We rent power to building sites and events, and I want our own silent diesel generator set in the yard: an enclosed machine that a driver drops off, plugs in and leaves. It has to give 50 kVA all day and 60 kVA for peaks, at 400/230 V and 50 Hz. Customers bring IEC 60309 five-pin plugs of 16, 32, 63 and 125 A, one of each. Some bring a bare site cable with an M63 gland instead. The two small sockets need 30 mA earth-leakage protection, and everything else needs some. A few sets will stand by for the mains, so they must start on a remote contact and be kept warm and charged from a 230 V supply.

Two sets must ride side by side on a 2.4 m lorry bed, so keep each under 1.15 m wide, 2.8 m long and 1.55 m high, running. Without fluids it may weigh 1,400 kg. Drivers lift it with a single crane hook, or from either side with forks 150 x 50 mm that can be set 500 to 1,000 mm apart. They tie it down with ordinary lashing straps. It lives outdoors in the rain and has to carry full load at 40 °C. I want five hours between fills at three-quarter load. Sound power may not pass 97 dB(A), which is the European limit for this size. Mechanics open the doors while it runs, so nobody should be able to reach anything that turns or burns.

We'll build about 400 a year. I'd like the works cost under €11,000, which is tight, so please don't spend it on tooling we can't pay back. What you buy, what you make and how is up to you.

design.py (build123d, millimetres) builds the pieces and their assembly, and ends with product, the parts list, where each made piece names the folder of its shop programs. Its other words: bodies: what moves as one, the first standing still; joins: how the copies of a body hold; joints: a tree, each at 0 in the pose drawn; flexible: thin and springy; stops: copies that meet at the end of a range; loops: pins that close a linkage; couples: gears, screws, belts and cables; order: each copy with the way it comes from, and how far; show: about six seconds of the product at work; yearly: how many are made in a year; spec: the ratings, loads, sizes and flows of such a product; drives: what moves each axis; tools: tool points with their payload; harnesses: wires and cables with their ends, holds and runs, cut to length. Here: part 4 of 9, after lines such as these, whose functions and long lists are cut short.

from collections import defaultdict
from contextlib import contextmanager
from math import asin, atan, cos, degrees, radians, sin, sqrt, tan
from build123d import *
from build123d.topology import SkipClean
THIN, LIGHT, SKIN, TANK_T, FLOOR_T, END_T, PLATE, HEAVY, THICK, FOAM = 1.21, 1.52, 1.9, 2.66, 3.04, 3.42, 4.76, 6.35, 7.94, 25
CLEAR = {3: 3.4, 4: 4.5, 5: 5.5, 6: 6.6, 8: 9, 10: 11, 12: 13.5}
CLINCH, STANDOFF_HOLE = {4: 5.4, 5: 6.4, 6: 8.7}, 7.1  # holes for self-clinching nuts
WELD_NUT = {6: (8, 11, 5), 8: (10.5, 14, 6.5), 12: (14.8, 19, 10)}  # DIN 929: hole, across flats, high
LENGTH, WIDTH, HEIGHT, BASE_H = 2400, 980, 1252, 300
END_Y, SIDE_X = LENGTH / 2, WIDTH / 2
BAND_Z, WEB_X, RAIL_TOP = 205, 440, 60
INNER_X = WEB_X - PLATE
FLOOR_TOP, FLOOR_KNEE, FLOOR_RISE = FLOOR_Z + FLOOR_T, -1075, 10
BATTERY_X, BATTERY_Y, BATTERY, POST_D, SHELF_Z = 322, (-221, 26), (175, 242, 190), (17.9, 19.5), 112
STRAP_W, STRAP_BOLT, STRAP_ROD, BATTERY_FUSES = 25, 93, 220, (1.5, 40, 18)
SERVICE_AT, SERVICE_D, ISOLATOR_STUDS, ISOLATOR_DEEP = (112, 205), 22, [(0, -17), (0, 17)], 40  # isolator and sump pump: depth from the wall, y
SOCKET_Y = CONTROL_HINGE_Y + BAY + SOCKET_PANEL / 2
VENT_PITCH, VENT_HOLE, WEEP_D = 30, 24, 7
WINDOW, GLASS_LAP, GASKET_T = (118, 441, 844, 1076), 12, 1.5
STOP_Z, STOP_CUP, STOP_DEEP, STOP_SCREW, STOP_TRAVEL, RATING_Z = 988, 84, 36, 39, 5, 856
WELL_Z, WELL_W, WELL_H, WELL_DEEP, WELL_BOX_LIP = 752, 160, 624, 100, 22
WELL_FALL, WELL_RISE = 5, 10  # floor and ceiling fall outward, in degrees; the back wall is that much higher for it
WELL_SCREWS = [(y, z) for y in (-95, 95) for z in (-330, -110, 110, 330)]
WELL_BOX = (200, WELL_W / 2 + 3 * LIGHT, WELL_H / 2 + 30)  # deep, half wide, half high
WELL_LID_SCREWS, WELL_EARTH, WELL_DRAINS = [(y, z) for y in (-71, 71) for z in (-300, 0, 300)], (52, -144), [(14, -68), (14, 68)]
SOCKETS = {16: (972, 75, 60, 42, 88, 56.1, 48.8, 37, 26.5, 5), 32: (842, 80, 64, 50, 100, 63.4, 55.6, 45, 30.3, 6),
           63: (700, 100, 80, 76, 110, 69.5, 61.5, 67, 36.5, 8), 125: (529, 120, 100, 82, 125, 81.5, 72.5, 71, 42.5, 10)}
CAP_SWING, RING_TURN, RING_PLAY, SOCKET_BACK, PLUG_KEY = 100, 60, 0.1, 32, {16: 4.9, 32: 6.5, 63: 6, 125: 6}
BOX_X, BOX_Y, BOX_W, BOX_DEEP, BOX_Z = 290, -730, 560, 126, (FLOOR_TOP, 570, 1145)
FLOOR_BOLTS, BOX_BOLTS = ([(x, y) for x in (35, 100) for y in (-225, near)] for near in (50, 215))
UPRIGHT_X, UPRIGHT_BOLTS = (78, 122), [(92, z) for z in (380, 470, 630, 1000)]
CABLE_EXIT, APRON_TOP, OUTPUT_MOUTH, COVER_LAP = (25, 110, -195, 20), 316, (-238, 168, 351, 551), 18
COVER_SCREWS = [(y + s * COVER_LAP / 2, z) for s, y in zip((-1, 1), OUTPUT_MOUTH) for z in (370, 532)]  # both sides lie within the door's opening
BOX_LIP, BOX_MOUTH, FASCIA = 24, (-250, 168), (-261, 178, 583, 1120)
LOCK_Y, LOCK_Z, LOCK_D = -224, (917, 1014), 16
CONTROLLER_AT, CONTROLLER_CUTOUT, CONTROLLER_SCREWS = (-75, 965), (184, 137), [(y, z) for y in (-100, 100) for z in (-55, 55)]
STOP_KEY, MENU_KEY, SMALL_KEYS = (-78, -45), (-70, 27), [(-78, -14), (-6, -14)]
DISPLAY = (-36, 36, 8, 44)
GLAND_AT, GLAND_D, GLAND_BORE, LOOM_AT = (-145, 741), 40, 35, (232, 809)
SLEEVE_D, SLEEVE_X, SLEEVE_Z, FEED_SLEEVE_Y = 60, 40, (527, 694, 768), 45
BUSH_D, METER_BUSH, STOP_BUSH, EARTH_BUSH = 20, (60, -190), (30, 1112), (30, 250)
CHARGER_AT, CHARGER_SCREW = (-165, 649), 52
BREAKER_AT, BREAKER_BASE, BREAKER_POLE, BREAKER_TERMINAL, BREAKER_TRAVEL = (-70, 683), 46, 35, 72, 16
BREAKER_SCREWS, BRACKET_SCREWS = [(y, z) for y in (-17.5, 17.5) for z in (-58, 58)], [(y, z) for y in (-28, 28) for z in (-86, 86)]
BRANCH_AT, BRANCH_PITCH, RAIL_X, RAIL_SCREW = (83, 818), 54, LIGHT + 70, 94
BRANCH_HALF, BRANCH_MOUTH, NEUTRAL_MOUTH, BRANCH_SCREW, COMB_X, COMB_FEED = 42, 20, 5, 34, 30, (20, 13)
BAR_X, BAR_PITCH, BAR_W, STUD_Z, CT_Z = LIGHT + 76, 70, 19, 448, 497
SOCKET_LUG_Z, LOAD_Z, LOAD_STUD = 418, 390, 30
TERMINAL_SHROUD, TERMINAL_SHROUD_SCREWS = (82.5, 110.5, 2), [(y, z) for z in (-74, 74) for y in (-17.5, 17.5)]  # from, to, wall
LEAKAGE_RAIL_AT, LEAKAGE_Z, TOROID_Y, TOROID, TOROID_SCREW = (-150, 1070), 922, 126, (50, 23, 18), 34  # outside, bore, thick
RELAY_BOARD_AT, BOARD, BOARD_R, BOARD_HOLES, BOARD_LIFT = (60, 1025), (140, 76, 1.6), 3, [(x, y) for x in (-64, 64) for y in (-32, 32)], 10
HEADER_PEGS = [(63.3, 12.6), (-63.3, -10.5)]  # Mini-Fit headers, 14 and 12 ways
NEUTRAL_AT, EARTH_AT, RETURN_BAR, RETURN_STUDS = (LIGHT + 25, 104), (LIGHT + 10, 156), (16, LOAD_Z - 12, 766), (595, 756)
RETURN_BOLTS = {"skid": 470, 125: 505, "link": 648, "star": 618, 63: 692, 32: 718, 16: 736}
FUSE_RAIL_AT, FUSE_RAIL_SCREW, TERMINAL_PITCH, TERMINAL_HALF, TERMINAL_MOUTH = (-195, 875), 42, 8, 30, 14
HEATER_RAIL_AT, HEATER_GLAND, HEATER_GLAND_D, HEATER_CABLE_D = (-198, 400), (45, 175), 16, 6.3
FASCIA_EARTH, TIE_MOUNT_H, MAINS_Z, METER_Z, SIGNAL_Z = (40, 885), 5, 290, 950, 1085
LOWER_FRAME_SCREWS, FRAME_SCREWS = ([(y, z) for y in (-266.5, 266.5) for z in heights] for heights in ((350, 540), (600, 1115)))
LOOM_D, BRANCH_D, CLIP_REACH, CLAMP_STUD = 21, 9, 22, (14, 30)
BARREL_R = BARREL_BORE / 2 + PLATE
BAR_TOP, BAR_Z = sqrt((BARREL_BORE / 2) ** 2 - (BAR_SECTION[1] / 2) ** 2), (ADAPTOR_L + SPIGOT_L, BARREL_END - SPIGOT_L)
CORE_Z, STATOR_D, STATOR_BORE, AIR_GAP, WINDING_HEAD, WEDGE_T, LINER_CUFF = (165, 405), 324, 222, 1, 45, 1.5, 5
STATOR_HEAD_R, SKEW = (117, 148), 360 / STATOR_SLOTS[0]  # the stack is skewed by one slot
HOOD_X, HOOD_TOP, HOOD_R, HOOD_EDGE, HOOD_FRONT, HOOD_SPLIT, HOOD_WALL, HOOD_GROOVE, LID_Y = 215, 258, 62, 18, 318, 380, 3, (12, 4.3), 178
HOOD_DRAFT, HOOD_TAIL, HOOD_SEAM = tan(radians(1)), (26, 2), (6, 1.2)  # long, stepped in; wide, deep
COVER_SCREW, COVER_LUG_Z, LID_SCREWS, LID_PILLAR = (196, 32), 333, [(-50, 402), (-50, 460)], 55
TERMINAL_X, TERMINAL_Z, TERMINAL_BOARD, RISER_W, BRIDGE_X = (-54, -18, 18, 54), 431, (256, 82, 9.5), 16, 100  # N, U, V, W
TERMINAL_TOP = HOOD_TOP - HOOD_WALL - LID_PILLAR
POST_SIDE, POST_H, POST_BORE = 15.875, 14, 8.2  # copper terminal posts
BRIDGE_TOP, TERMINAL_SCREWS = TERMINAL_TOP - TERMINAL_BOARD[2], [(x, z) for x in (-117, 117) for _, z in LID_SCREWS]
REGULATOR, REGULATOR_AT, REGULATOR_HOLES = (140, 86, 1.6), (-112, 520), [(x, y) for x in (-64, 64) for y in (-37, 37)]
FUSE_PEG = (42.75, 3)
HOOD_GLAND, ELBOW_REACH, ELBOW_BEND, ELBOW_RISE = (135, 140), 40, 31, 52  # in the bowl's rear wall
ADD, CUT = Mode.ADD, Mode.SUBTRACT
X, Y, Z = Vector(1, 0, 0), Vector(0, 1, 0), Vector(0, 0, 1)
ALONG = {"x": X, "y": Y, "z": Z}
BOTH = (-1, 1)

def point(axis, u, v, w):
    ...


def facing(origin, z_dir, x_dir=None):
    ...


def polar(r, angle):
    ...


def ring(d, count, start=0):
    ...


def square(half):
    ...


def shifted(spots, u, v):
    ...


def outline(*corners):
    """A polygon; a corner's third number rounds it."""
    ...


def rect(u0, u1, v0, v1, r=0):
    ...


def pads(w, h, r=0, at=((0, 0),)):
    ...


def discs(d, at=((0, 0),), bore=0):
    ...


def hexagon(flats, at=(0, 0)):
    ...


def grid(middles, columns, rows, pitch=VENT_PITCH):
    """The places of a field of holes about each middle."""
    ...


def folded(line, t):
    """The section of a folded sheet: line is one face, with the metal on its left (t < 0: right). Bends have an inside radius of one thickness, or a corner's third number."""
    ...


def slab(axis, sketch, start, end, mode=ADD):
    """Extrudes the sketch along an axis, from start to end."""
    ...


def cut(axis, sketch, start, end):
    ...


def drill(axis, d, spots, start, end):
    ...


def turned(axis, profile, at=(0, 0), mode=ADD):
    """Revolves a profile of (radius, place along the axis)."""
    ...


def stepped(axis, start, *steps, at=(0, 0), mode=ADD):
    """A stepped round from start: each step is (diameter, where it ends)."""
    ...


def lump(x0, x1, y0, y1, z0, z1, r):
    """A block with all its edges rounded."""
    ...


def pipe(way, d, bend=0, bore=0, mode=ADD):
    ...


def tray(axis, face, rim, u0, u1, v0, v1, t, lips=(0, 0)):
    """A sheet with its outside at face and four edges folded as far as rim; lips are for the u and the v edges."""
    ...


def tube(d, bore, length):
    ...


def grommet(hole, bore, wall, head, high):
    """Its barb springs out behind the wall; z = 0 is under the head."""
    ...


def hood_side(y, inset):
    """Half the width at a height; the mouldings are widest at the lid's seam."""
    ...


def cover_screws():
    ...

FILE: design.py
def cover_body(wall):
    """The outside (wall = 0) or the room of the front cover, with a well for each screw."""
    low, top, deep = 5 + wall, HOOD_TOP - wall, HOOD_SPLIT - HOOD_FRONT - wall
    half = [(hood_side(low, wall), low, 24 - wall), (hood_side(LID_Y, wall), top, HOOD_R - wall)]
    with BuildPart(mode=Mode.PRIVATE) as p:
        extrude(Pos(0, 0, HOOD_SPLIT) * outline(*half, *[(-x, y, r) for x, y, r in reversed(half)]), deep, dir=-Z, taper=1)
        fillet(p.faces().sort_by(Axis.Z)[0].edges(), HOOD_EDGE - wall)
        floor = COVER_LUG_Z - HOOD_WALL + wall
        for at in cover_screws():
            turned("z", [(0, HOOD_FRONT - 1), (7 + wall * 0.8, HOOD_FRONT - 1), (6.6 + wall * 0.8, floor), (0, floor)], at, CUT)
    return p.part


def cover_saddle():
    """The room for the barrel, with draft."""
    r, flare = BARREL_R + 2.2, 10
    (x, y), foot = polar(r, flare), r / cos(radians(flare))
    with BuildSketch(Plane.XY.offset(HOOD_SPLIT), mode=Mode.PRIVATE) as s:
        with BuildLine():
            ThreePointArc((x, y), (0, r), (-x, y))
            Polyline((-x, y), (-foot, 0), (foot, 0), (x, y))
        make_face()
    return extrude(s.sketch, HOOD_SPLIT - HOOD_FRONT, dir=-Z, taper=1, mode=Mode.PRIVATE)


def cover_seam():
    """A groove up the middle of the front, and over its top edge."""
    wide, deep = HOOD_SEAM
    return extrude(Pos(0, 0, HOOD_FRONT - 1) * rect(-wide / 2, wide / 2, BARREL_R, HOOD_TOP + 1), HOOD_EDGE + 5, dir=Z, taper=2, mode=Mode.PRIVATE) - cover_body(deep)


def make_terminal_box_front():
    with BuildPart() as p:
        add(cover_body(0))
        for room in (cover_body(HOOD_WALL), cover_saddle(), cover_seam()):
            add(room, mode=CUT)
        drill("z", CLEAR[5], cover_screws(), HOOD_FRONT, COVER_LUG_Z)
    return p.part


def make_cover_lug():
    x, y = COVER_SCREW
    with BuildPart() as p:
        slab("z", outline((BAR_TOP - 5, y - 9), (x + 9, y - 9, 6), (x + 9, y + 9, 6), (BAR_TOP - 5, y + 9)), -PLATE / 2, PLATE / 2)
        drill("z", 2 * BARREL_R, [(0, 0)], -PLATE, PLATE)
        drill("z", 5, [COVER_SCREW], -PLATE, PLATE)
    return p.part


def bridge_leg(side, reach):
    """Stands on the barrel, and carries one end of the terminal board."""
    foot, half = sqrt(BARREL_R ** 2 - BRIDGE_X ** 2), TERMINAL_BOARD[1] / 2 - 2
    slab("z", folded([(side * BRIDGE_X, foot), (side * BRIDGE_X, BRIDGE_TOP), (side * reach, BRIDGE_TOP)], -side * FLOOR_T), TERMINAL_Z - half, TERMINAL_Z + half)
    drill("y", CLINCH[5], [at for at in TERMINAL_SCREWS if at[0] * side > 0], BRIDGE_TOP - FLOOR_T, BRIDGE_TOP)
    return TERMINAL_Z + half


def make_terminal_bracket():
    with BuildPart() as p:
        bridge_leg(1, TERMINAL_BOARD[0] / 2)
    return p.part


def make_regulator_bracket():
    (x, z), (long, wide, _) = REGULATOR_AT, REGULATOR
    left, right, front, rear = x - long / 2 - 2, x + long / 2 + 2, z - wide / 2 - 2, z + wide / 2 + 2
    with BuildPart() as p:
        neck = bridge_leg(-1, -left)
        slab("y", outline((left, neck), (-BRIDGE_X - 12, neck), (-BRIDGE_X - 12, front), (right, front, 4), (right, rear, 4), (left, rear, 4)), BRIDGE_TOP - FLOOR_T, BRIDGE_TOP)
        drill("y", CLINCH[4], shifted(REGULATOR_HOLES, x, z), BRIDGE_TOP - FLOOR_T, BRIDGE_TOP)
    return p.part


def make_terminal_riser():
    """Brazed to a phase's end, or to the star point, behind the winding head; rises through the barrel to its stud."""
    back = CORE_Z[1] + WINDING_HEAD + TANK_T
    with BuildPart() as p:
        slab("x", folded([(STATOR_HEAD_R[0], back), (BRIDGE_TOP, back), (BRIDGE_TOP, TERMINAL_Z - 10)], -TANK_T), -RISER_W / 2, RISER_W / 2)
        drill("y", 8.2, [(0, TERMINAL_Z)], BRIDGE_TOP - TANK_T, BRIDGE_TOP)
    return p.part


def make_terminal_post():
    """Brazed on its riser; the lug bears on it, and its square takes the nut's torque into the board."""
    with BuildPart() as p:
        slab("z", pads(POST_SIDE, POST_SIDE), 0, POST_H)
        drill("z", POST_BORE, [(0, 0)], 0, POST_H)
    return p.part


def make_terminal_stud():
    return make_bolt(8, 35)


def make_terminal_board():
    with BuildPart() as p:
        slab("y", pads(*TERMINAL_BOARD[:2], 6, [(0, TERMINAL_Z)]), BRIDGE_TOP, TERMINAL_TOP)
        cut("y", pads(POST_SIDE + 0.4, POST_SIDE + 0.4, at=[(x, TERMINAL_Z) for x in TERMINAL_X]), BRIDGE_TOP, TERMINAL_TOP)
        for d, spots in ((7, TERMINAL_SCREWS), (5, LID_SCREWS)):
            drill("y", d, spots, BRIDGE_TOP, TERMINAL_TOP)
    return p.part


def board(size, holes, peg_d, pegs):
    with BuildPart() as p:
        slab("z", pads(*size[:2], BOARD_R), 0, size[2])
        drill("z", 4.3, holes, 0, size[2])
        drill("z", peg_d, pegs, 0, size[2])
    return p.part


def make_regulator_board():
    return board(REGULATOR, REGULATOR_HOLES, 2.7, [FUSE_PEG])


def make_relay_board():
    return board(BOARD, BOARD_HOLES, 3, [(x, s * y) for x, y in HEADER_PEGS for s in BOTH])


# ================================================================ Controls

def box(low, high, screws):
    """Open toward the control door; x = 0 is its back."""
    tray("x", 0, BOX_DEEP - LIGHT, -BOX_W / 2, BOX_W / 2, low, high, LIGHT, (BOX_LIP, 0))
    drill("x", CLINCH[5], screws, BOX_DEEP - 2 * LIGHT, BOX_DEEP)
    drill("y", CLEAR[6], [(x, z) for x, z in UPRIGHT_BOLTS if low < z < high], -BOX_W / 2, BOX_W / 2)


def make_box_upright():
    """Welded to the floor and to the rail's web and top flange, one on each side of the boxes; 1 g sideways bends the pair to 30 MPa."""
    (back, face), web, edge, top = UPRIGHT_X, INNER_X - BOX_X, SIDE_X - RAIL_TOP - BOX_X, UPRIGHT_BOLTS[-1][1] + 20
    with BuildPart() as p:
        slab("y", outline((back, FLOOR_TOP), (web, FLOOR_TOP), (web, BAND_Z - 10), (edge, BAND_Z + 20), (edge, BASE_H + 10), (face, BASE_H + 100), (face, top, 6), (back, top, 6)), -HEAVY / 2, HEAVY / 2)
        drill("y", 6, UPRIGHT_BOLTS, -HEAVY, HEAVY)
    return p.part

def bar_slot():
    return pads(44, 104, 4, [(BAR_X, BREAKER_AT[0])])


def output_studs():
    """L1, L2 and L3."""
    return [(BREAKER_AT[0] + k * BAR_PITCH, STUD_Z) for k in (-1, 0, 1)]


def floor_openings():
    """What passes between the two boxes: busbars, neutral and earth bars, the branches' feed, the transformers' wires."""
    return bar_slot() + rect(9, NEUTRAL_AT[0] + LOAD_STUD + 3, NEUTRAL_AT[1] - 18, EARTH_AT[1] + 16, 4) + discs(SLEEVE_D, [(SLEEVE_X, FEED_SLEEVE_Y)]) + discs(BUSH_D, [METER_BUSH])


def sleeves(heights=SLEEVE_Z):
    return [(SLEEVE_X, z) for z in heights]


def return_studs(bar):
    return [(bar[1], z) for z in RETURN_STUDS]


def fuse_rail_screws(at=FUSE_RAIL_AT):
    return [(at[0] + s * FUSE_RAIL_SCREW, at[1]) for s in BOTH]


def toroid_screws():
    return [(TOROID_Y, RETURN_BOLTS["link"] + s * TOROID_SCREW) for s in BOTH]


def control_studs():
    return shifted(BRACKET_SCREWS, *BREAKER_AT) + rail_screws() + fuse_rail_screws() + fuse_rail_screws(LEAKAGE_RAIL_AT) + return_studs(NEUTRAL_AT) + toroid_screws()


def charger_screws():
    return [(CHARGER_AT[0] + s * CHARGER_SCREW, CHARGER_AT[1]) for s in BOTH]


def rail_screws():
    return [(BRANCH_AT[0] + s * RAIL_SCREW, BRANCH_AT[1]) for s in BOTH]


def make_control_box():
    low, high = BOX_Z[1:]
    with BuildPart() as p:
        box(low, high, FRAME_SCREWS)
        drill("x", GLAND_D + 0.3, [GLAND_AT], 0, LIGHT)  # gland hole M40
        drill("x", CLEAR[5], charger_screws(), 0, LIGHT)
        drill("x", 5, control_studs() + return_studs(EARTH_AT), 0, LIGHT)
        drill("x", STANDOFF_HOLE, shifted(BOARD_HOLES, *RELAY_BOARD_AT), 0, LIGHT)
        cut("y", discs(SLEEVE_D, sleeves(SLEEVE_Z[1:])) + discs(BUSH_D, [STOP_BUSH]), BOX_W / 2 - LIGHT, BOX_W / 2)
        drill("x", 25.3, [LOOM_AT], 0, LIGHT)  # gland hole M25
        drill("z", CLEAR[6], BOX_BOLTS, low, low + LIGHT)
        cut("z", floor_openings(), low, low + LIGHT)
    return p.part


def make_output_box():
    low, high = BOX_Z[:2]
    with BuildPart() as p:
        box(low, high, LOWER_FRAME_SCREWS)
        drill("x", CLEAR[8], output_studs(), 0, LIGHT)
        drill("x", 5, fuse_rail_screws(HEATER_RAIL_AT), 0, LIGHT)
        drill("y", HEATER_GLAND_D + 0.3, [HEATER_GLAND], BOX_W / 2 - LIGHT, BOX_W / 2)  # gland hole M16
        drill("y", SLEEVE_D, sleeves(SLEEVE_Z[:1]), BOX_W / 2 - LIGHT, BOX_W / 2)
        drill("y", BUSH_D, [EARTH_BUSH], -BOX_W / 2, LIGHT - BOX_W / 2)
        drill("z", CLINCH[6], BOX_BOLTS, high - LIGHT, high)
        cut("z", floor_openings(), high - LIGHT, high)
        drill("z", CLEAR[6], FLOOR_BOLTS, low, low + LIGHT)
        cut("z", rect(*CABLE_EXIT, 15), low, low + LIGHT)
    return p.part


def make_control_box_frame():
    with BuildPart() as p:
        slab("x", rect(-BOX_W / 2, BOX_W / 2, *BOX_Z[1:], 3), -LIGHT, 0)
        cut("x", rect(*BOX_MOUTH, FASCIA[2] + 10, FASCIA[3] - 12, 6), -LIGHT, 0)
        drill("x", CLEAR[5], FRAME_SCREWS, -LIGHT, 0)
    return p.part


def make_output_apron():
    with BuildPart() as p:
        slab("x", rect(-BOX_W / 2, BOX_W / 2, BOX_Z[0] + 2, APRON_TOP, 3), -LIGHT, 0)
    return p.part


def make_output_box_frame():
    with BuildPart() as p:
        slab("x", rect(-BOX_W / 2, BOX_W / 2, APRON_TOP + 1, BOX_Z[1] - 1, 3), -LIGHT, 0)
        cut("x", rect(*OUTPUT_MOUTH, 6), -LIGHT, 0)
        drill("x", CLEAR[5], LOWER_FRAME_SCREWS, -LIGHT, 0)
        drill("x", CLINCH[5], COVER_SCREWS, -LIGHT, 0)
    return p.part


def make_output_cover():
    """Comes off through the control door, for the site's cables."""
    y0, y1, z0, z1 = OUTPUT_MOUTH
    with BuildPart() as p:
        slab("x", rect(y0 - COVER_LAP, y1 + COVER_LAP, z0 - COVER_LAP / 2, z1 + COVER_LAP / 2, 5), 0, LIGHT)
        drill("x", CLEAR[5], COVER_SCREWS, 0, LIGHT)
    return p.part


def make_fascia():
    with BuildPart() as p:
        slab("x", rect(*FASCIA, 5), 0, SKIN)
        cut("x", pads(*CONTROLLER_CUTOUT, 2, [CONTROLLER_AT]), 0, SKIN)
        cut("x", pads(54, 64, 2, [BREAKER_AT]), 0, SKIN)
        cut("x", pads(3 * BRANCH_PITCH + 4, 46, 1, [BRANCH_AT]), 0, SKIN)
        drill("x", CLEAR[4], shifted(CONTROLLER_SCREWS, *CONTROLLER_AT), 0, SKIN)
        drill("x", 5, [FASCIA_EARTH], 0, SKIN)
        drill("x", LOCK_D + 0.3, [(LOCK_Y, z) for z in LOCK_Z], 0, SKIN)
    return p.part


def make_fascia_hinge_pin():
    """Weld-on hinge about z: the half on the box."""
    with BuildPart() as p:
        for s in BOTH:
            slab("z", discs(10), s * 12.2, s * 25)
            slab("z", rect(-6, -2, -2, 20), s * 12.2, s * 25)
        slab("z", rect(-6, -2, 6, 20), -25, 25)
        slab("z", discs(5), -25, 25)
    return p.part


def make_fascia_hinge_eye():
    with BuildPart() as p:
        slab("z", discs(10), -12, 12)
        slab("z", rect(SKIN - 6, SKIN - 3, -22, 0), -12, 12)
        slab("z", rect(0, 20, -2, 2), -12, 12)  # the heel that stops it at a quarter turn
        drill("z", 5.1, [(0, 0)], -12, 12)
    return p.part


def make_lock_body():
    with BuildPart() as p:
        stepped("z", -10, (LOCK_D, 0), (28, 3))
        drill("z", 9.1, [(0, 0)], -10, 3)
    return p.part


def make_lock_knob():
    with BuildPart() as p:
        stepped("z", -10.2, (9, 3.1), (27, 9))
        slab("z", pads(9, 26, 4) + discs(14), 9, 22)
        cut("z", pads(1.5, 8), 12, 22)  # keyway
        slab("z", pads(6.3, 6.3), -12.2, -10.2)
        drill("z", 4, [(0, 0)], -12.2, -1)
    return p.part


def make_lock_cam():
    """Cranked to bear behind the box's frame."""
    grip = -SKIN - LIGHT
    with BuildPart() as p:
        slab("y", folded([(9, -10.2), (-16, -10.2), (-23, grip), (-31, grip)], 2), -8, 8)
        cut("z", pads(6.3, 6.3), -13, -10)
    return p.part


def thin_nut(d, flats, high):
    with BuildPart() as p:
        slab("z", hexagon(flats), 0, high)
        drill("z", d, [(0, 0)], 0, high)
    return p.part


def make_lock_nut():
    return thin_nut(LOCK_D, 20, 4)


def make_controller():
    with BuildPart() as p:
        slab("z", outline((-108, -73, 12), (0, -80, 1200), (108, -73, 12), (108, 79, 12), (-108, 79, 12)), 0, 11)
        chamfer(p.edges().group_by(Axis.Z)[-1], 3)
        cut("z", rect(-100, 100, -66, 71, 6), 10, 11)
        slab("z", discs(36, [MENU_KEY], 20), 10, 11)  # arrow pad
        cut("z", rect(*DISPLAY, 2), 8, 10)
        slab("z", pads(CONTROLLER_CUTOUT[0] - 2, CONTROLLER_CUTOUT[1] - 2, 4), -32, 0)
        slab("z", pads(150, 12, at=[(0, -52), (0, 52)]), -42, -32)  # plug-in terminals
        drill("z", 4, CONTROLLER_SCREWS, 0, 8)
    return p.part


def make_controller_display():
    with BuildPart() as p:
        slab("z", rect(*DISPLAY, 2), 8, 10)
    return p.part


def make_controller_key(d):
    with BuildPart() as p:
        turned("z", [(0, 0), (d / 2, 0), (d / 2 - 1, 1.5), (0, 1.5)])
    return p.part


def make_battery_charger():
    with BuildPart() as p:
        slab("x", pads(2 * CHARGER_SCREW + 12, 76, 4), 0, 30)
        slab("x", pads(3, 76, at=[(y, 0) for y in range(-48, 49, 12)]), 30, 40)
        drill("x", 5, [(s * CHARGER_SCREW, 0) for s in BOTH], 0, 12)
    return p.part


def breaker_terminals():
    return [(k * BREAKER_POLE, s * BREAKER_TERMINAL) for s in BOTH for k in (-1, 0, 1)]


def make_main_breaker():
    pad = BAR_X - BREAKER_BASE
    with BuildPart() as p:
        slab("x", pads(105, 165, 3), 0, 68)
        slab("x", pads(50, 60, 3), 68, 84)
        cut("x", pads(24, 24, at=breaker_terminals()), pad, 68)
        drill("x", 8, breaker_terminals(), pad - 16, pad)
        drill("x", 4, TERMINAL_SHROUD_SCREWS, 58, 68)
        drill("x", 4.5, BREAKER_SCREWS, 0, 68)
        drill("x", 9, BREAKER_SCREWS, 12, 68)
        cut("x", rect(-8.1, 8.1, -7 - BREAKER_TRAVEL / 2, 7 + BREAKER_TRAVEL / 2), 70, 84)
        cut("x", rect(-12.1, 12.1, -7 - BREAKER_TRAVEL / 2, 7 + BREAKER_TRAVEL / 2), 70, 76.2)
    return p.part


def terminal_shroud(side, back):
    """Screwed over three of the main breaker's terminals and what is bolted to them; a wall parts the poles."""
    start, end, t = TERMINAL_SHROUD
    slab("z", rect(back, 68 + t, -54.5, 54.5), side * start, side * end)
    slab("x", rect(-54.5, 54.5, *sorted((side * 52, side * start))), 68, 68 + t)
    cut("z", pads(68 - t, BREAKER_POLE - t, at=grid([(34 + t / 2, 0)], 1, 3, BREAKER_POLE)), side * start, side * (end - t))
    drill("x", CLEAR[4], TERMINAL_SHROUD_SCREWS, 68, 68 + t)


def make_line_shroud():
    with BuildPart() as p:
        terminal_shroud(1, 0)
        cut("z", pads(18, 21, 6, grid([(BAR_X - BREAKER_BASE + 5, 0)], 1, 3, BREAKER_POLE)), *TERMINAL_SHROUD[:2])
    return p.part


def make_load_shroud():
    """Reaches the box's back and floor, and so shuts the busbars in."""
    with BuildPart() as p:
        terminal_shroud(-1, 2 * LIGHT - BREAKER_BASE)
        cut("z", rect(-BREAKER_BASE, BAR_X - BREAKER_BASE + 5, -52.5, 52.5), -TERMINAL_SHROUD[1], -TERMINAL_SHROUD[0])
    return p.part


def make_breaker_handle():
    with BuildPart() as p:
        slab("x", pads(24, 14), 70.1, 76.1)
        slab("x", pads(16, 14), 76.1, 102)
        fillet(p.edges().group_by(Axis.X)[-1], 3)
    return p.part


def make_breaker_bracket():
    with BuildPart() as p:
        half = [(LIGHT, 96), (LIGHT, 72), (BREAKER_BASE - SKIN, 72)]
        slab("y", folded(half + [(x, -z) for x, z in reversed(half)], SKIN), -44, 44)
        drill("x", CLINCH[4], BREAKER_SCREWS, BREAKER_BASE - SKIN, BREAKER_BASE)
        drill("x", CLEAR[5], BRACKET_SCREWS, LIGHT, LIGHT + SKIN)
    return p.part


def din_rail(screw):
    """35 x 7.5; x = 0 is its back."""
    with BuildPart() as p:
        half = [(0, 13.5), (6.5, 13.5), (6.5, 17.5), (7.5, 17.5), (7.5, 12.5), (1, 12.5)]
        slab("y", outline(*half, *[(x, -z) for x, z in reversed(half)]), -screw - 10, screw + 10)
        drill("x", 5.3, [(s * screw, 0) for s in BOTH], 0, 1)
    return p.part


def make_din_rail():
    return din_rail(RAIL_SCREW)


def make_fuse_rail():
    return din_rail(FUSE_RAIL_SCREW)


def rail_device(wide, *upper):
    """A body on a DIN foot, from the upper half of its side view; x = 0 is the rail's face."""
    side = [(0, 17.65), (-1.2, 17.65), (-1.2, 16.4), (-5, 17.65), *upper]
    slab("y", outline(*side, *[(x, -z) for x, z in reversed(side)]), -wide / 2, wide / 2)


def rail_terminal(fused, inlet=False):
    half = TERMINAL_HALF
    with BuildPart() as p:
        rail_device(TERMINAL_PITCH - 0.1, (-5, half), (24, half), (34, half - 6))
        if fused:
            slab("y", rect(30, 50, -15, 15, 3), -3, 3)
        for s in BOTH:
            cut("z", pads(6, 5, at=[(TERMINAL_MOUTH, 0)]), s * (half - 9), s * half)
            drill("x", 4.5, [(0, s * (half - 10))], 24, 34)
        if inlet:  # a third clamp, on the supply's side, for the site's wire
            slab("y", rect(-5, 9, half, half + 14), 0.05 - TERMINAL_PITCH / 2, TERMINAL_PITCH / 2 - 0.05)
            cut("z", pads(6, 5, at=[(1, 0)]), half + 4, half + 14)
            drill("x", 4.5, [(0, half + 8)], 5, 9)
    return p.part


def make_fuse_terminal():
    return rail_terminal(True)


def make_neutral_terminal():
    return rail_terminal(False)


def make_earth_terminal():
    return rail_terminal(False)


def make_inlet_fuse_terminal():
    return rail_terminal(True, inlet=True)


def make_inlet_terminal():
    return rail_terminal(False, inlet=True)


def make_start_terminal():
    return rail_terminal(False)


def make_leakage_relay():
    """Two modules wide, with test and reset buttons, and dials for current and delay."""
    with BuildPart() as p:
        rail_device(35.6, (-5, BRANCH_HALF), (44, BRANCH_HALF), (44, 22.5), (60, 22.5))
        slab("x", discs(8, square(8)), 60, 62)
    return p.part


def make_leakage_transformer():
    """Its ring lies round the neutral link, by which all current to earth returns; x = 0 is its foot."""
    outside, hole, thick = TOROID
    middle = [(NEUTRAL_AT[0] - LIGHT + HEAVY + SKIN / 2, 0)]
    with BuildPart() as p:
        slab("y", discs(outside, middle) + rect(0, 16, -16, 16) + rect(0, 3, -TOROID_SCREW - 7, TOROID_SCREW + 7), -thick / 2, thick / 2)
        drill("y", hole, middle, -thick, thick)
        drill("x", CLEAR[5], [(0, s * TOROID_SCREW) for s in BOTH], 0, 3)
    return p.part


def make_load_stud():
    """Pressed in flush from behind; it is kept free for the site's cable."""
    return tube(8, 0, LOAD_STUD)


def branch_poles(count=3):
    return [(k - (count - 1) / 2) * BRANCH_PITCH / 3 for k in range(count)]


def comb_screws(count=3):
    return [(y, BRANCH_SCREW) for y in branch_poles(count)]


def make_branch_breaker():
    """Three poles; the comb goes into the upper terminals, in front of the wires."""
    with BuildPart() as p:
        rail_device(BRANCH_PITCH - 0.4, (-5, BRANCH_HALF), (44, BRANCH_HALF), (44, 22.5), (60, 22.5))
        slab("x", pads(48, 9, 2, [(0, -6)]), 60, 69)
        for s in BOTH:
            cut("z", pads(11, 11, at=[(BRANCH_MOUTH, y) for y in branch_poles()]), s * (BRANCH_HALF - 12), s * BRANCH_HALF)
            drill("x", 10, [(y, s * BRANCH_SCREW) for y in branch_poles()], COMB_X + 8.75, 44)
        drill("x", 5, comb_screws(), COMB_X, 44)
        cut("z", pads(1.5, 6, at=[(COMB_X, y) for y in branch_poles()]), BRANCH_HALF - 13, BRANCH_HALF)
    return p.part


def make_leakage_breaker():
    """Three poles and neutral in three modules; the neutral goes in and out at two clamps behind the lower terminals."""
    with BuildPart() as p:
        add(make_branch_breaker())
        cut("z", pads(9, 9, at=[(NEUTRAL_MOUTH, y) for y in branch_poles()[::2]]), -BRANCH_HALF, 12 - BRANCH_HALF)
        slab("x", pads(10, 6, 1, [(18, 14)]), 60, 62)  # test button
    return p.part


def make_comb_busbar():
    with BuildPart() as p:
        slab("y", rect(COMB_X - 3, COMB_X + 12, 0, 16, 1.5), -1.5 * BRANCH_PITCH, 1.5 * BRANCH_PITCH)
        slab("z", pads(1.5, 4, at=[(COMB_X, y) for y in branch_poles(9)]), -12, 0)
        feeds = [(y, COMB_FEED[1]) for y in branch_poles(9)[:3]]
        slab("x", pads(17, 2 * COMB_FEED[1], 2, feeds), COMB_FEED[0] - 12, COMB_X)  # the feed has its own clamps
        cut("x", pads(12, 12, 2, feeds), COMB_FEED[0] - 12, COMB_FEED[0])
    return p.part


def make_return_bar():
    """One for the neutral, on insulators, and one for the earth."""
    wide, low, high = RETURN_BAR
    with BuildPart() as p:
        slab("x", rect(-wide / 2, wide / 2, LOAD_Z, high, 3) + discs(2 * (LOAD_Z - low), [(0, LOAD_Z)]), 0, HEAVY)
        drill("x", 8, [(0, LOAD_Z)], 0, HEAVY)
        drill("x", CLEAR[5], [(0, z) for z in RETURN_STUDS], 0, HEAVY)
        drill("x", 6, [(0, z) for z in RETURN_BOLTS.values()], 0, HEAVY)
    return p.part


def make_neutral_link():
    """Earths the star point, through the leakage transformer, and so keeps the neutral bar at earth."""
    (high, start), (low, end) = NEUTRAL_AT, EARTH_AT
    with BuildPart() as p:
        slab("z", folded([(high, start - 8), (high, end - 16), (low, end - 16), (low, end + 8)], -SKIN), -10, 10)
        drill("x", CLEAR[6], [(start, 0), (end, 0)], low, high + SKIN)
    return p.part


def make_neutral_insulator():
    return pillar(5, 19, NEUTRAL_AT[0] - LIGHT, 0)


def make_earth_spacer():
    return tube(12, 5.3, EARTH_AT[0] - LIGHT)


def busbar(spread):
    """From a pole of the main breaker down to its load stud, with a bolt for each lug; z = 0 is the insulator."""
    w, low, top = BAR_W / 2, LOAD_Z - 12 - STUD_Z, BREAKER_AT[1] - BREAKER_TERMINAL - STUD_Z
    with BuildPart() as p:
        if spread:
            slab("x", outline((-w, low), (w, low), (w, 68), (spread + w, 68 + spread), (spread + w, top + 9), (spread - w, top + 9), (spread - w, 76 + spread), (-w, 76)), -FLOOR_T / 2, FLOOR_T / 2)
        else:
            slab("x", rect(-w, w, low, top + 9), -FLOOR_T / 2, FLOOR_T / 2)
        drill("x", CLEAR[8], [(0, SOCKET_LUG_Z - STUD_Z), (0, 0), (spread, top)], -FLOOR_T, FLOOR_T)
        drill("x", 8, [(0, LOAD_Z - STUD_Z)], -FLOOR_T, FLOOR_T)
    return p.part


def make_middle_busbar():
    return busbar(0)


def make_outer_busbar():
    return busbar(BAR_PITCH - BREAKER_POLE)


def make_current_transformer():
    with BuildPart() as p:
        slab("z", pads(56, 58, 8), -15, 15)
        cut("z", pads(FLOOR_T, BAR_W + 1), -15, 15)
    return p.part


def make_bar_insulator():
    high = BAR_X - LIGHT
    with BuildPart() as p:
        turned("z", [(0, 0), (18, 0), (18, 14), (14, 20), (14, 32), (24, 36), (24, 40), (14, 44), (14, high - 20), (18, high - 14), (18, high), (0, high)])
        drill("z", 8, [(0, 0)], 0, 20)
        drill("z", 8, [(0, 0)], high - 20, high)
    return p.part


def gland(d, bore):
    with BuildPart() as p:
        turned("z", [(bore / 2, -16), (d / 2, -16), (d / 2, 0), (d / 2 + 3, 0), (d / 2 + 3, 34, 2), (bore / 2, 34)])
        slab("z", hexagon(d + 10), 0, 10)
        drill("z", bore, [(0, 0)], 0, 10)
    return p.part


def make_conduit_gland():
    return gland(GLAND_D, GLAND_BORE)


def make_conduit_elbow():
    """Held by a locknut; its swept bend turns the leads toward y, where it takes a gland."""
    bend = [(0, 0, ELBOW_REACH), (0, ELBOW_RISE, ELBOW_REACH)]
    with BuildPart() as p:
        slab("z", discs(GLAND_D), -12, 0)
        slab("z", hexagon(GLAND_D + 10), 0, 8)
        pipe([(0, 0, 0), *bend], GLAND_D + 6, ELBOW_BEND)
        pipe([(0, 0, -12), *bend], GLAND_BORE, ELBOW_BEND, mode=CUT)
        drill("y", GLAND_D, [(0, ELBOW_REACH)], ELBOW_RISE - 17, ELBOW_RISE)
    return p.part


def make_conduit_gland_nut():
    return thin_nut(GLAND_D, 48, 6)


def make_loom_gland():
    return gland(25, LOOM_D)


def make_loom_gland_nut():
    return thin_nut(25, 32, 6)


def make_heater_gland():
    return gland(HEATER_GLAND_D, HEATER_CABLE_D)


def make_heater_gland_nut():
    return thin_nut(HEATER_GLAND_D, 22, 5)


def p_clip(d):
    """Rubber-lined; the loom runs along y."""
    eye = (CLIP_REACH, d / 2 + 2.5)
    with BuildPart() as p:
        slab("z", rect(-9, CLIP_REACH, -9, 9), 0, 2)
        slab("y", discs(d + 4, [eye]), -9, 9)
        drill("y", d, [eye], -9, 9)
        drill("z", CLEAR[8], [(0, 0)], 0, 2)
    return p.part


def make_loom_clip():
    return p_clip(LOOM_D)


def make_branch_clip():
    return p_clip(BRANCH_D)


def make_tie_mount():
    """The loom runs along y, over the bridge."""
    with BuildPart() as p:
        slab("z", pads(25, 25, 2), 0, 1.5)
        slab("z", pads(8, 12, 1), 1.5, TIE_MOUNT_H)
        cut("x", rect(-3, 3, 1.5, 3.5), -4, 4)
    return p.part


def make_cable_bush():
    return grommet(BUSH_D, BUSH_D - 5, 2 * LIGHT, BUSH_D + 6, 2)


def make_cable_sleeve():
    """Lines a hole for the heavy wires; toward the sockets its head bridges the gap between the boxes."""
    return grommet(SLEEVE_D, SLEEVE_D - 6, 2 * LIGHT, SLEEVE_D + 10, SOCKET_Y - WELL_BOX[1] - BOX_Y - BOX_W / 2)


def make_battery():
    w, long, high = BATTERY
    with BuildPart() as p:
        slab("z", pads(w, long, 6), 0, high)
        cut("z", pads(56, 56, 6, [(-w / 2 + 22, s * (long / 2 - 22)) for s in BOTH]), high - 20, high)
        for (x, y), d in zip(battery_posts(), POST_D):
            turned("z", [(0, high - 20), (d / 2, high - 20), (d / 2 - 17 / 18, high - 3), (0, high - 3)], (x, y))  # battery posts - and +, taper 1 in 9
        drill("z", 20, [(25, y) for y in (-100, -66, -32, 32, 66, 100)], high - 1, high)
    return p.part


def battery_posts():
    return [(24 - BATTERY[0] / 2, s * (BATTERY[1] / 2 - 24)) for s in BOTH]


def battery_clamp(d):
    """Pinches a tapered post; its M8 stud takes the cable's lug."""
    reach, high = CLAMP_STUD
    with BuildPart() as p:
        slab("z", rect(-14, reach + 9, -14, 20, 8), 1, 16)
        stepped("z", 16, (8, 19), (17, high), (8, high + 16), at=(reach, 0))
        turned("z", [(0, 0), (d / 2, 0), (d / 2 - 1, 18), (0, 18)], mode=CUT)
        cut("z", rect(-1, 1, 0, 20), 1, 16)
        slab("x", discs(6, [(15, 8.5)]), -14, 14)
        slab("x", hexagon(10, (15, 8.5)), -18, -12)
    return p.part


def make_minus_clamp():
    return battery_clamp(POST_D[0])


def make_plus_clamp():
    return battery_clamp(POST_D[1])


def make_battery_fuses():
    """Its tab lies on the plus clamp's stud, under the starter's lug."""
    tab, reach, high = BATTERY_FUSES
    with BuildPart() as p:
        slab("z", rect(-9, reach, -9, 9, 4), 0, tab)
        lump(reach - 22, reach + 22, -20, 20, -6, high, 3)
        drill("z", 8.4, [(0, 0)], 0, tab)
    return p.part


def make_battery_strap():
    """Two rods draw it down on the battery, whatever that one's height."""
    with BuildPart() as p:
        slab("z", pads(2 * STRAP_BOLT + STRAP_W, STRAP_W, 6), 0, PLATE)
        drill("z", CLEAR[8], [(s * STRAP_BOLT, 0) for s in BOTH], 0, PLATE)
    return p.part


def make_battery_rod():
    return tube(8, 0, -STRAP_ROD)


def make_service_bracket():
    """Welded under a rail's top flange, inside a front door; x is the depth from the wall."""
    with BuildPart() as p:
        slab("z", rect(RAIL_TOP / 2, SERVICE_AT[0] + 36, -36, 36, 8), -PLATE, 0)
        drill("z", SERVICE_D + 0.4, [(SERVICE_AT[0], 0)], -PLATE, 0)
    return p.part


def make_service_nut():
    return thin_nut(SERVICE_D, 30, 6)


def make_battery_isolator():
    """Breaks the minus lead, and takes a padlock when off; z = 0 is the bracket's underside."""
    with BuildPart() as p:
        stepped("z", -ISOLATOR_DEEP, (58, 0), (SERVICE_D, 22))
        slab("z", discs(8, ISOLATOR_STUDS), -ISOLATOR_DEEP - 16, -ISOLATOR_DEEP)
        drill("z", 12.1, [(0, 0)], 0, 22)
    return p.part


def make_isolator_key():
    with BuildPart() as p:
        slab("z", discs(12), 0, 26)
        slab("y", rect(-24, 24, 24, 44, 5), -4, 4)
        drill("y", 8, [(14, 34)], -4, 4)
    return p.part


def make_sump_pump():
    with BuildPart() as p:
        stepped("z", -40, (10, -16), (SERVICE_D, 0), (34, 150), (8, 165))
        slab("y", discs(14, [(0, 168)]), -32, 32)
        pipe([(0, 0, 135), (-45, 0, 135), (-45, 0, 105)], 12, 14)
    return p.part


def make_starter_relay():
    """z = 0 is its seat on the crankcase; its terminals point along y."""
    with BuildPart() as p:
        slab("z", rect(-10, 20, -10, 10, 4), 0, 2)
        lump(16, 76, -20, 20, 0, 36, 3)
        drill("z", CLEAR[8], [(0, 0)], 0, 2)
    return p.part


# ---- Sockets and emergency stop

def well_opening():
    """In the panel."""
    return rect(-WELL_W / 2 - 2, WELL_W / 2 + 2, -WELL_H / 2 - 2, WELL_H / 2 + WELL_RISE + 3)


def well_surround(opening, outside, inside):
    with BuildPart() as p:
        slab("x", pads(WELL_W + 60, WELL_H + 62, 4), outside, inside)
        cut("x", opening, outside, inside)
        drill("x", CLEAR[5], WELL_SCREWS, outside, inside)
    return p.part


def make_socket_frame():
    return well_surround(pads(WELL_W, WELL_H, 1), -GASKET_T - LIGHT, -GASKET_T)


def make_socket_gasket():
    return well_surround(well_opening(), -GASKET_T, 0)


def make_socket_well():
    """Back and sides; both ends and the frame are welded to it all round, watertight."""
    y, z = WELL_W / 2, WELL_H / 2 + LIGHT
    with BuildPart() as p:
        slab("z", folded([(-GASKET_T, y), (WELL_DEEP, y), (WELL_DEEP, -y), (-GASKET_T, -y)], LIGHT), -z, z + WELL_RISE)
        for height, _, screws, _, _, shroud, *_ in SOCKETS.values():
            drill("x", round(shroud) + 1, [(0, height - WELL_Z)], WELL_DEEP, WELL_DEEP + LIGHT)
            drill("x", CLINCH[4], shifted(square(screws / 2), 0, height - WELL_Z), WELL_DEEP, WELL_DEEP + LIGHT)
        drill("x", 5, [WELL_EARTH], WELL_DEEP, WELL_DEEP + LIGHT)
    return p.part


def make_socket_well_end():
    """x = 0 is its edge at the frame, z = 0 its underside."""
    fall, y = radians(WELL_FALL), WELL_W / 2
    deep = (WELL_DEEP + GASKET_T - LIGHT * sin(fall)) / cos(fall)
    with BuildPart() as p:
        slab("z", outline((0, -y), (deep, -y, LIGHT), (deep, y, LIGHT), (0, y)), 0, LIGHT)
    return p.part


def socket_box_wall():
    """Its front flange turns outward for the well's screws, its rear flange inward for the lid's."""
    deep, y, z = WELL_BOX
    slab("z", folded([(SKIN + LIGHT, y + WELL_BOX_LIP), (SKIN + LIGHT, y), (deep, y), (deep, y - WELL_BOX_LIP)], -LIGHT), -z, z)
    drill("x", CLINCH[5], WELL_SCREWS, SKIN, SKIN + LIGHT)
    drill("x", CLINCH[5], WELL_LID_SCREWS, deep - LIGHT, deep)


def make_socket_box_side():
    with BuildPart() as p:
        socket_box_wall()
    return p.part


def make_socket_box_entry():
    with BuildPart() as p:
        socket_box_wall()
        drill("y", SLEEVE_D, [(SIDE_X - BOX_X - x, z - WELL_Z) for x, z in sleeves()], WELL_BOX[1] - LIGHT, WELL_BOX[1])
    return p.part


def make_socket_box_end():
    deep, y, _ = WELL_BOX
    with BuildPart() as p:
        slab("z", rect(SKIN, deep, -y, y, 3), -LIGHT / 2, LIGHT / 2)
    return p.part


def make_socket_box_floor():
    """Its drains lie by the wall, clear of the batteries."""
    with BuildPart() as p:
        add(make_socket_box_end())
        drill("z", WEEP_D, WELL_DRAINS, -LIGHT, LIGHT)
    return p.part


def make_socket_cover():
    deep, y, z = WELL_BOX
    with BuildPart() as p:
        slab("x", rect(-y, y, -z, z, 4), deep, deep + LIGHT)
        drill("x", CLEAR[5], WELL_LID_SCREWS, deep, deep + LIGHT)
    return p.part


def cap_axis(amps):
    _, _, _, mouth, cap, *_ = SOCKETS[amps]
    return cap / 2 + 6, mouth + 12


def make_socket(amps):
    """IEC 60309, five poles, earth and keyway at the bottom; z = 0 is the panel."""
    _, plate, screws, mouth, _, shroud, inside, deep, circle, pin = SOCKETS[amps]
    v, w = cap_axis(amps)
    with BuildPart() as p:
        slab("z", pads(plate, plate, 8), 0, 6)
        stepped("z", -SOCKET_BACK, (round(shroud), 0), (shroud + 12, mouth))
        groove = shroud / 2 + PLUG_KEY[amps] + 1
        slab("z", rect(-6.5, 6.5, -groove - 2.5, 0, 2), 0, mouth)
        slab("x", outline((shroud / 2, mouth - 16), (v + 5, mouth - 16, 4), (v + 5, w + 5, 4), (v - 5, w + 5, 4), (v - 5, mouth - 2), (shroud / 2, mouth - 2)), -13, 13)
        cut("x", rect(v - 6, v + 6, mouth, w + 6), -7.2, 7.2)
        slab("x", discs(4, [(v, w)]), -13, 13)
        cut("z", discs(shroud + 1.4, bore=inside - 2.5), mouth - deep - 1, mouth)
        cut("z", rect(-3.6, 3.6, -groove, -shroud / 2 + 1), mouth - deep - 1, mouth)
        drill("z", pin + 0.3, ring(circle, 5, -90)[1:], mouth - deep - 1, mouth)
        drill("z", pin + 2.3, ring(circle, 5, -90)[:1], mouth - deep - 1, mouth)
        drill("z", pin + 2, ring(circle, 5, -90), -SOCKET_BACK, -16)
        drill("z", CLEAR[4], square(screws / 2), 0, 6)
    return p.part


def cap_rim(amps):
    """The groove in which the bayonet ring turns."""
    _, _, _, mouth, cap, *_ = SOCKETS[amps]
    return [(cap * 0.37 - inset, mouth + z) for inset, z in ((0, 0), (0, 4), (3, 4), (3, 9), (0, 9))]


def make_socket_cap(amps):
    _, _, _, mouth, cap, *_ = SOCKETS[amps]
    v, w = cap_axis(amps)
    with BuildPart() as p:
        turned("z", [(0, mouth), *cap_rim(amps), (cap * 0.37, mouth + 16, 2), (0, mouth + 16)])
        slab("x", rect(cap * 0.3, v, mouth + 13, mouth + 16), -7, 7)
        slab("x", discs(9, [(v, w)]), -7, 7)
        drill("x", 4.2, [(v, w)], -7, 7)
    return p.part


def make_cap_ring(amps):
    """The bayonet ring that draws the cap tight."""
    _, _, _, mouth, cap, *_ = SOCKETS[amps]
    with BuildPart() as p:
        turned("z", [*shifted([*cap_rim(amps), (cap * 0.37, mouth + 13)], RING_PLAY, 0), (cap / 2, mouth + 13, 3), (cap / 2, mouth)])
        if amps >= 63:
            drill("z", 24, ring(cap + 20, 12, 15), mouth, mouth + 13)  # grip flutes
    return p.part


def make_stop_shroud():
    with BuildPart() as p:
        slab("z", outline(*[c for k in range(4) for c in ((*polar(56, 90 * k), 200), (*polar(72, 90 * k + 45), 16))]), 0, 4)
        slab("z", discs(STOP_CUP), -STOP_DEEP, 0)
        turned("z", [(0, 3 - STOP_DEEP), (35, 3 - STOP_DEEP), (STOP_CUP / 2 - 2, 4), (0, 4)], mode=CUT)
        drill("z", 22.5, [(0, 0)], -STOP_DEEP, 0)  # 22 mm hole
        drill("z", CLEAR[4], square(STOP_SCREW), 0, 4)
    return p.part


def make_stop_switch():
    """A 22 mm device with its yellow collar; z = 0 is the shroud's floor."""
    with BuildPart() as p:
        stepped("z", -16, (22, 0), (60, 2), (29, 14))
        drill("z", 14.1, [(0, 0)], -6 - STOP_TRAVEL, 14)
        drill("z", 17.1, [(0, 0)], -6 - STOP_TRAVEL, -3)
    return p.part


def make_stop_button():
    with BuildPart() as p:
        turned("z", [(0, -6), (8.5, -6), (8.5, -3), (7, -3), (7, 20), (20, 20), (20, 29, 4), (0, 32)])
    return p.part


def make_stop_contacts():
    with BuildPart() as p:
        slab("z", pads(30, 42, 3), 0, 44)
        drill("z", 22, [(0, 0)], 0, 15)
    return p.part


# ================================================================ Standard parts

HEXAGON = {4: (7, 2.8, 3.2), 5: (8, 3.5, 4.7), 6: (10, 4, 5.2), 8: (13, 5.3, 6.8), 10: (16, 6.4, 8.4), 12: (18, 7.5, 10.8)}  # flats, head, nut
BUTTON = {4: (7.6, 2.2, 2.5), 5: (9.5, 2.75, 3), 6: (10.5, 3.3, 4)}  # head, height, key
PAN = {4: (8, 3.1), 5: (9.5, 3.7), 6: (12, 4.6)}
WASHER = {8: (16, 8.4, 1.6), 12: (24, 13, 2.5)}
CONICAL = {6: (14, 6.4, 1.5), 8: (18, 8.4, 2), 10: (23, 10.5, 2.5)}  # DIN 6796, drawn tightened flat


def crowned_hexagon(flats, high):
    corner = flats / 2 / cos(radians(30))
    slab("z", hexagon(flats), 0, high)
    turned("z", [(flats / 2 - 0.01, high), (corner + 0.1, high - flats / 15), (corner + 0.1, high)], mode=CUT)


def make_bolt(d, length):
    with BuildPart() as p:
        crowned_hexagon(*HEXAGON[d][:2])
        slab("z", discs(d), -length, 0)
    return p.part


def make_nut(d):
    with BuildPart() as p:
        crowned_hexagon(HEXAGON[d][0], HEXAGON[d][2])
        drill("z", d, [(0, 0)], 0, HEXAGON[d][2])
    return p.part


def make_locking_nut(d):
    flats, _, high = HEXAGON[d]
    with BuildPart() as p:
        add(make_nut(d))
        turned("z", [(d / 2, high), (0.47 * flats, high), (0.4 * flats, high + 0.3 * d), (d / 2, high + 0.3 * d)])
    return p.part


def make_button_screw(d, length):
    head, high, key = BUTTON[d]
    with BuildPart() as p:
        turned("z", [(0, -length), (d / 2, -length), (d / 2, 0), (head / 2, 0), (head / 2, high * 0.3), (head / 4 + 0.5, high, high / 2), (0, high)])
        cut("z", hexagon(key), high * 0.4, high)
    return p.part


def make_pan_screw(d, length):
    head, high = PAN[d]
    with BuildPart() as p:
        turned("z", [(0, -length), (d / 2, -length), (d / 2, 0), (head / 2, 0), (head / 2, high, high * 0.55), (0, high)])
        cut("z", pads(d, 1) + pads(1, d), high * 0.45, high)
    return p.part


def make_clinch_nut(d):
    body, high = {4: (7.9, 2), 5: (8.7, 2), 6: (11, 4)}[d]
    with BuildPart() as p:
        stepped("z", -0.9, (CLINCH[d], 0), (body, high))
        drill("z", d, [(0, 0)], -0.9, high)
    return p.part


def make_weld_nut(d):
    """Its pilot centres it in the hole."""
    hole, flats, high = WELD_NUT[d]
    with BuildPart() as p:
        add(thin_nut(d, flats, high))
        slab("z", discs(hole - 0.05, bore=d), -0.4, 0)
    return p.part


def make_washer(d):
    return tube(*WASHER[d])


def make_conical_washer(d):
    return tube(*CONICAL[d])


def make_clinch_stud():
    return tube(5, 0, 12)


def make_earth_stud():
    return tube(5, 0, 25)


def make_board_standoff():
    return tube(STANDOFF_HOLE, 4, BOARD_LIFT)


def pillar(d, flats, high, stud):
    """A hexagon spacer, tapped at the top; below it has a stud, or is tapped too."""
    with BuildPart() as p:
        slab("z", hexagon(flats), 0, high)
        drill("z", d, [(0, 0)], high - min(12, high - 2), high)
        slab("z", discs(d), -stud, 0) if stud else drill("z", d, [(0, 0)], 0, 12)
    return p.part


def make_board_pillar():
    return pillar(4, 7, BOARD_LIFT, 6)


def make_lid_pillar():
    return pillar(5, 10, LID_PILLAR, 10)


def make_rail_pillar():
    return pillar(5, 10, RAIL_X - LIGHT, 0)


# ================================================================ Places, joins and order of assembly

PLACES, BODIES, JOINS, JOINTS, STOPS, LOOPS = defaultdict(list), defaultdict(list, frame=[]), [], [], [], []
BENCH, CARRIER, TIES = [[]], ["frame"], {}


def spot(place, *at):
    return (place * Pos(*at)).position


def heading(place, way=Z):
    return spot(place, *way) - place.position

def put(name, places, way=Z, travel=300, **more):
    """Puts copies of a piece in one step (way=None: with the step before), and gives their names. weld=, glue= and the like name what they are joined to."""
    places = places if isinstance(places, list) else [places]
    names = [f"{name}-{len(PLACES[name]) + k + 1}" for k in range(len(places))]
    PLACES[name] += places
    BODIES[CARRIER[-1]] += names
    words = {word: more.pop(word) for word in ("path", "in_place") if word in more}
    for how, others in more.items():
        JOINS.extend([copy, other, how] for copy in names for other in others)
    if way is None:
        BENCH[-1][-1]["put"] += names
    else:
        BENCH[-1].append({"put": list(names), **(words or {"from": way, "travel": travel})})
    return names


def fasten(name, places, *then, **joins):
    """Screws, nuts and other small parts come along their own axis. then: their further way out, as moves or as functions of the place."""
    length = name.rpartition("x")[2]
    travel, names, before = int(length) + 2 if length.isdigit() else 20, [], None
    for place in places:
        path = [heading(place) * travel, *[move(place.position) if callable(move) else move for move in then]]
        names += put(name, place, None if path == before else heading(place), travel, **({"path": path} if then else {}), **joins)
        before = path
    return names


def away(centre, along, distance):
    """A move away from centre, on the axes that along names."""
    return lambda at: Vector(*[a * b for a, b in zip(at - centre.position, along)]).normalized() * distance


def seats(frame, axis, spots, at, way):
    """Places on a face across an axis of a frame, z pointing along it (way = 1) or against it."""
    return [frame * facing(point(axis, u, v, at), ALONG[axis] * way) for u, v in spots]


@contextmanager
def group(name, way=Z, travel=300, **words):
    """What is built on the bench and goes in as one."""
    BENCH.append([])
    yield
    steps = BENCH.pop()
    BENCH[-1] += [{"group": name, "steps": steps}, {"put": ["@" + name], **(words or {"from": way, "travel": travel})}]


@contextmanager
def carried(body):
    CARRIER.append(body)
    yield
    CARRIER.pop()


def joint(name, at, axis, kind="hinge", **more):
    """Hangs a body of that name on the present one."""
    JOINTS.append({"name": name, "type": kind, "on": CARRIER[-1], "moves": name, "at": at, "axis": axis, **more})
    return carried(name)


def keeps(name, first, second):
    """The two parts of a bought unit that keep its setting."""
    next(j for j in JOINTS if j["name"] == name)["holds_by"] = first + second


def stop(name, ends, first, second, holds=False):
    STOPS.extend({"joint": name, "at": at, "between": first + second} for at in ends)
    if holds:
        keeps(name, first, second)


def wall(side, y):
    return Pos(side * SIDE_X, y) * Rot(0, 0, 90 + 90 * side)


def end_wall(end):
    return Pos(0, end * END_Y) * Rot(0, 0, 90 + 90 * end)


def on_wall(frame, y, z, depth=0, hand=-1):
    """A place on a wall with z outward."""
    return frame * facing((depth, y, z), -X, Y * hand)


def on_poles(count, span):
    return [ALTERNATOR * Rot(0, 0, 360 * k / count) * facing((0, 0, sum(span) / 2), X, Y) for k in range(count)]


def clipped_hose(name, clip, frame, way, *path):
    """A hose with a clip slid onto each end."""
    with group(name.lower(), path=list(path)):
        piece = put(name, frame)
        for a, b in ((way[0], way[1]), (way[-1], way[-2])):
            out = (Vector(a) - Vector(b)).normalized()
            put(clip, frame * facing(Vector(a) - out * 14, out), out, 25, clamp=piece)
    return piece


def with_weld_nuts(name, place, d, spots, underside, welded_to, way=Z, travel=300):
    """A piece of the skid that gets its nuts on the bench."""
    with group(name.lower(), way, travel):
        piece = put(name, place, weld=welded_to)
        fasten(f"Weld nut M{d}", seats(place, "z", spots, underside, -1), weld=piece)
    return piece


def bolted_clip(name, place, length=16):
    fasten(name, [place])
    fasten(f"Bolt M8x{length}", [place * Pos(0, 0, 2)])


def sprung(name, places, *then):
    """A terminal's bolt or nut, on a conical washer that keeps the joint tight."""
    d = int(name.rpartition(" M")[2].partition("x")[0])
    fasten(f"Conical washer M{d}", places, *then)
    return fasten(name, [at * Pos(0, 0, CONICAL[d][2]) for at in places], *then)


def tie_mounts(on, frame, up, aside=Vector(), **spots):
    """Sticks a mount at each (place, way of the loom), and keeps its copy's name under the spot's."""
    for k, (name, (at, along)) in enumerate(spots.items()):
        TIES[name], = put("Tie mount", frame * facing(at, up, along.cross(up)), None if k else heading(frame, (up + aside).normalized()), 150, glue=on)


SET = Location()
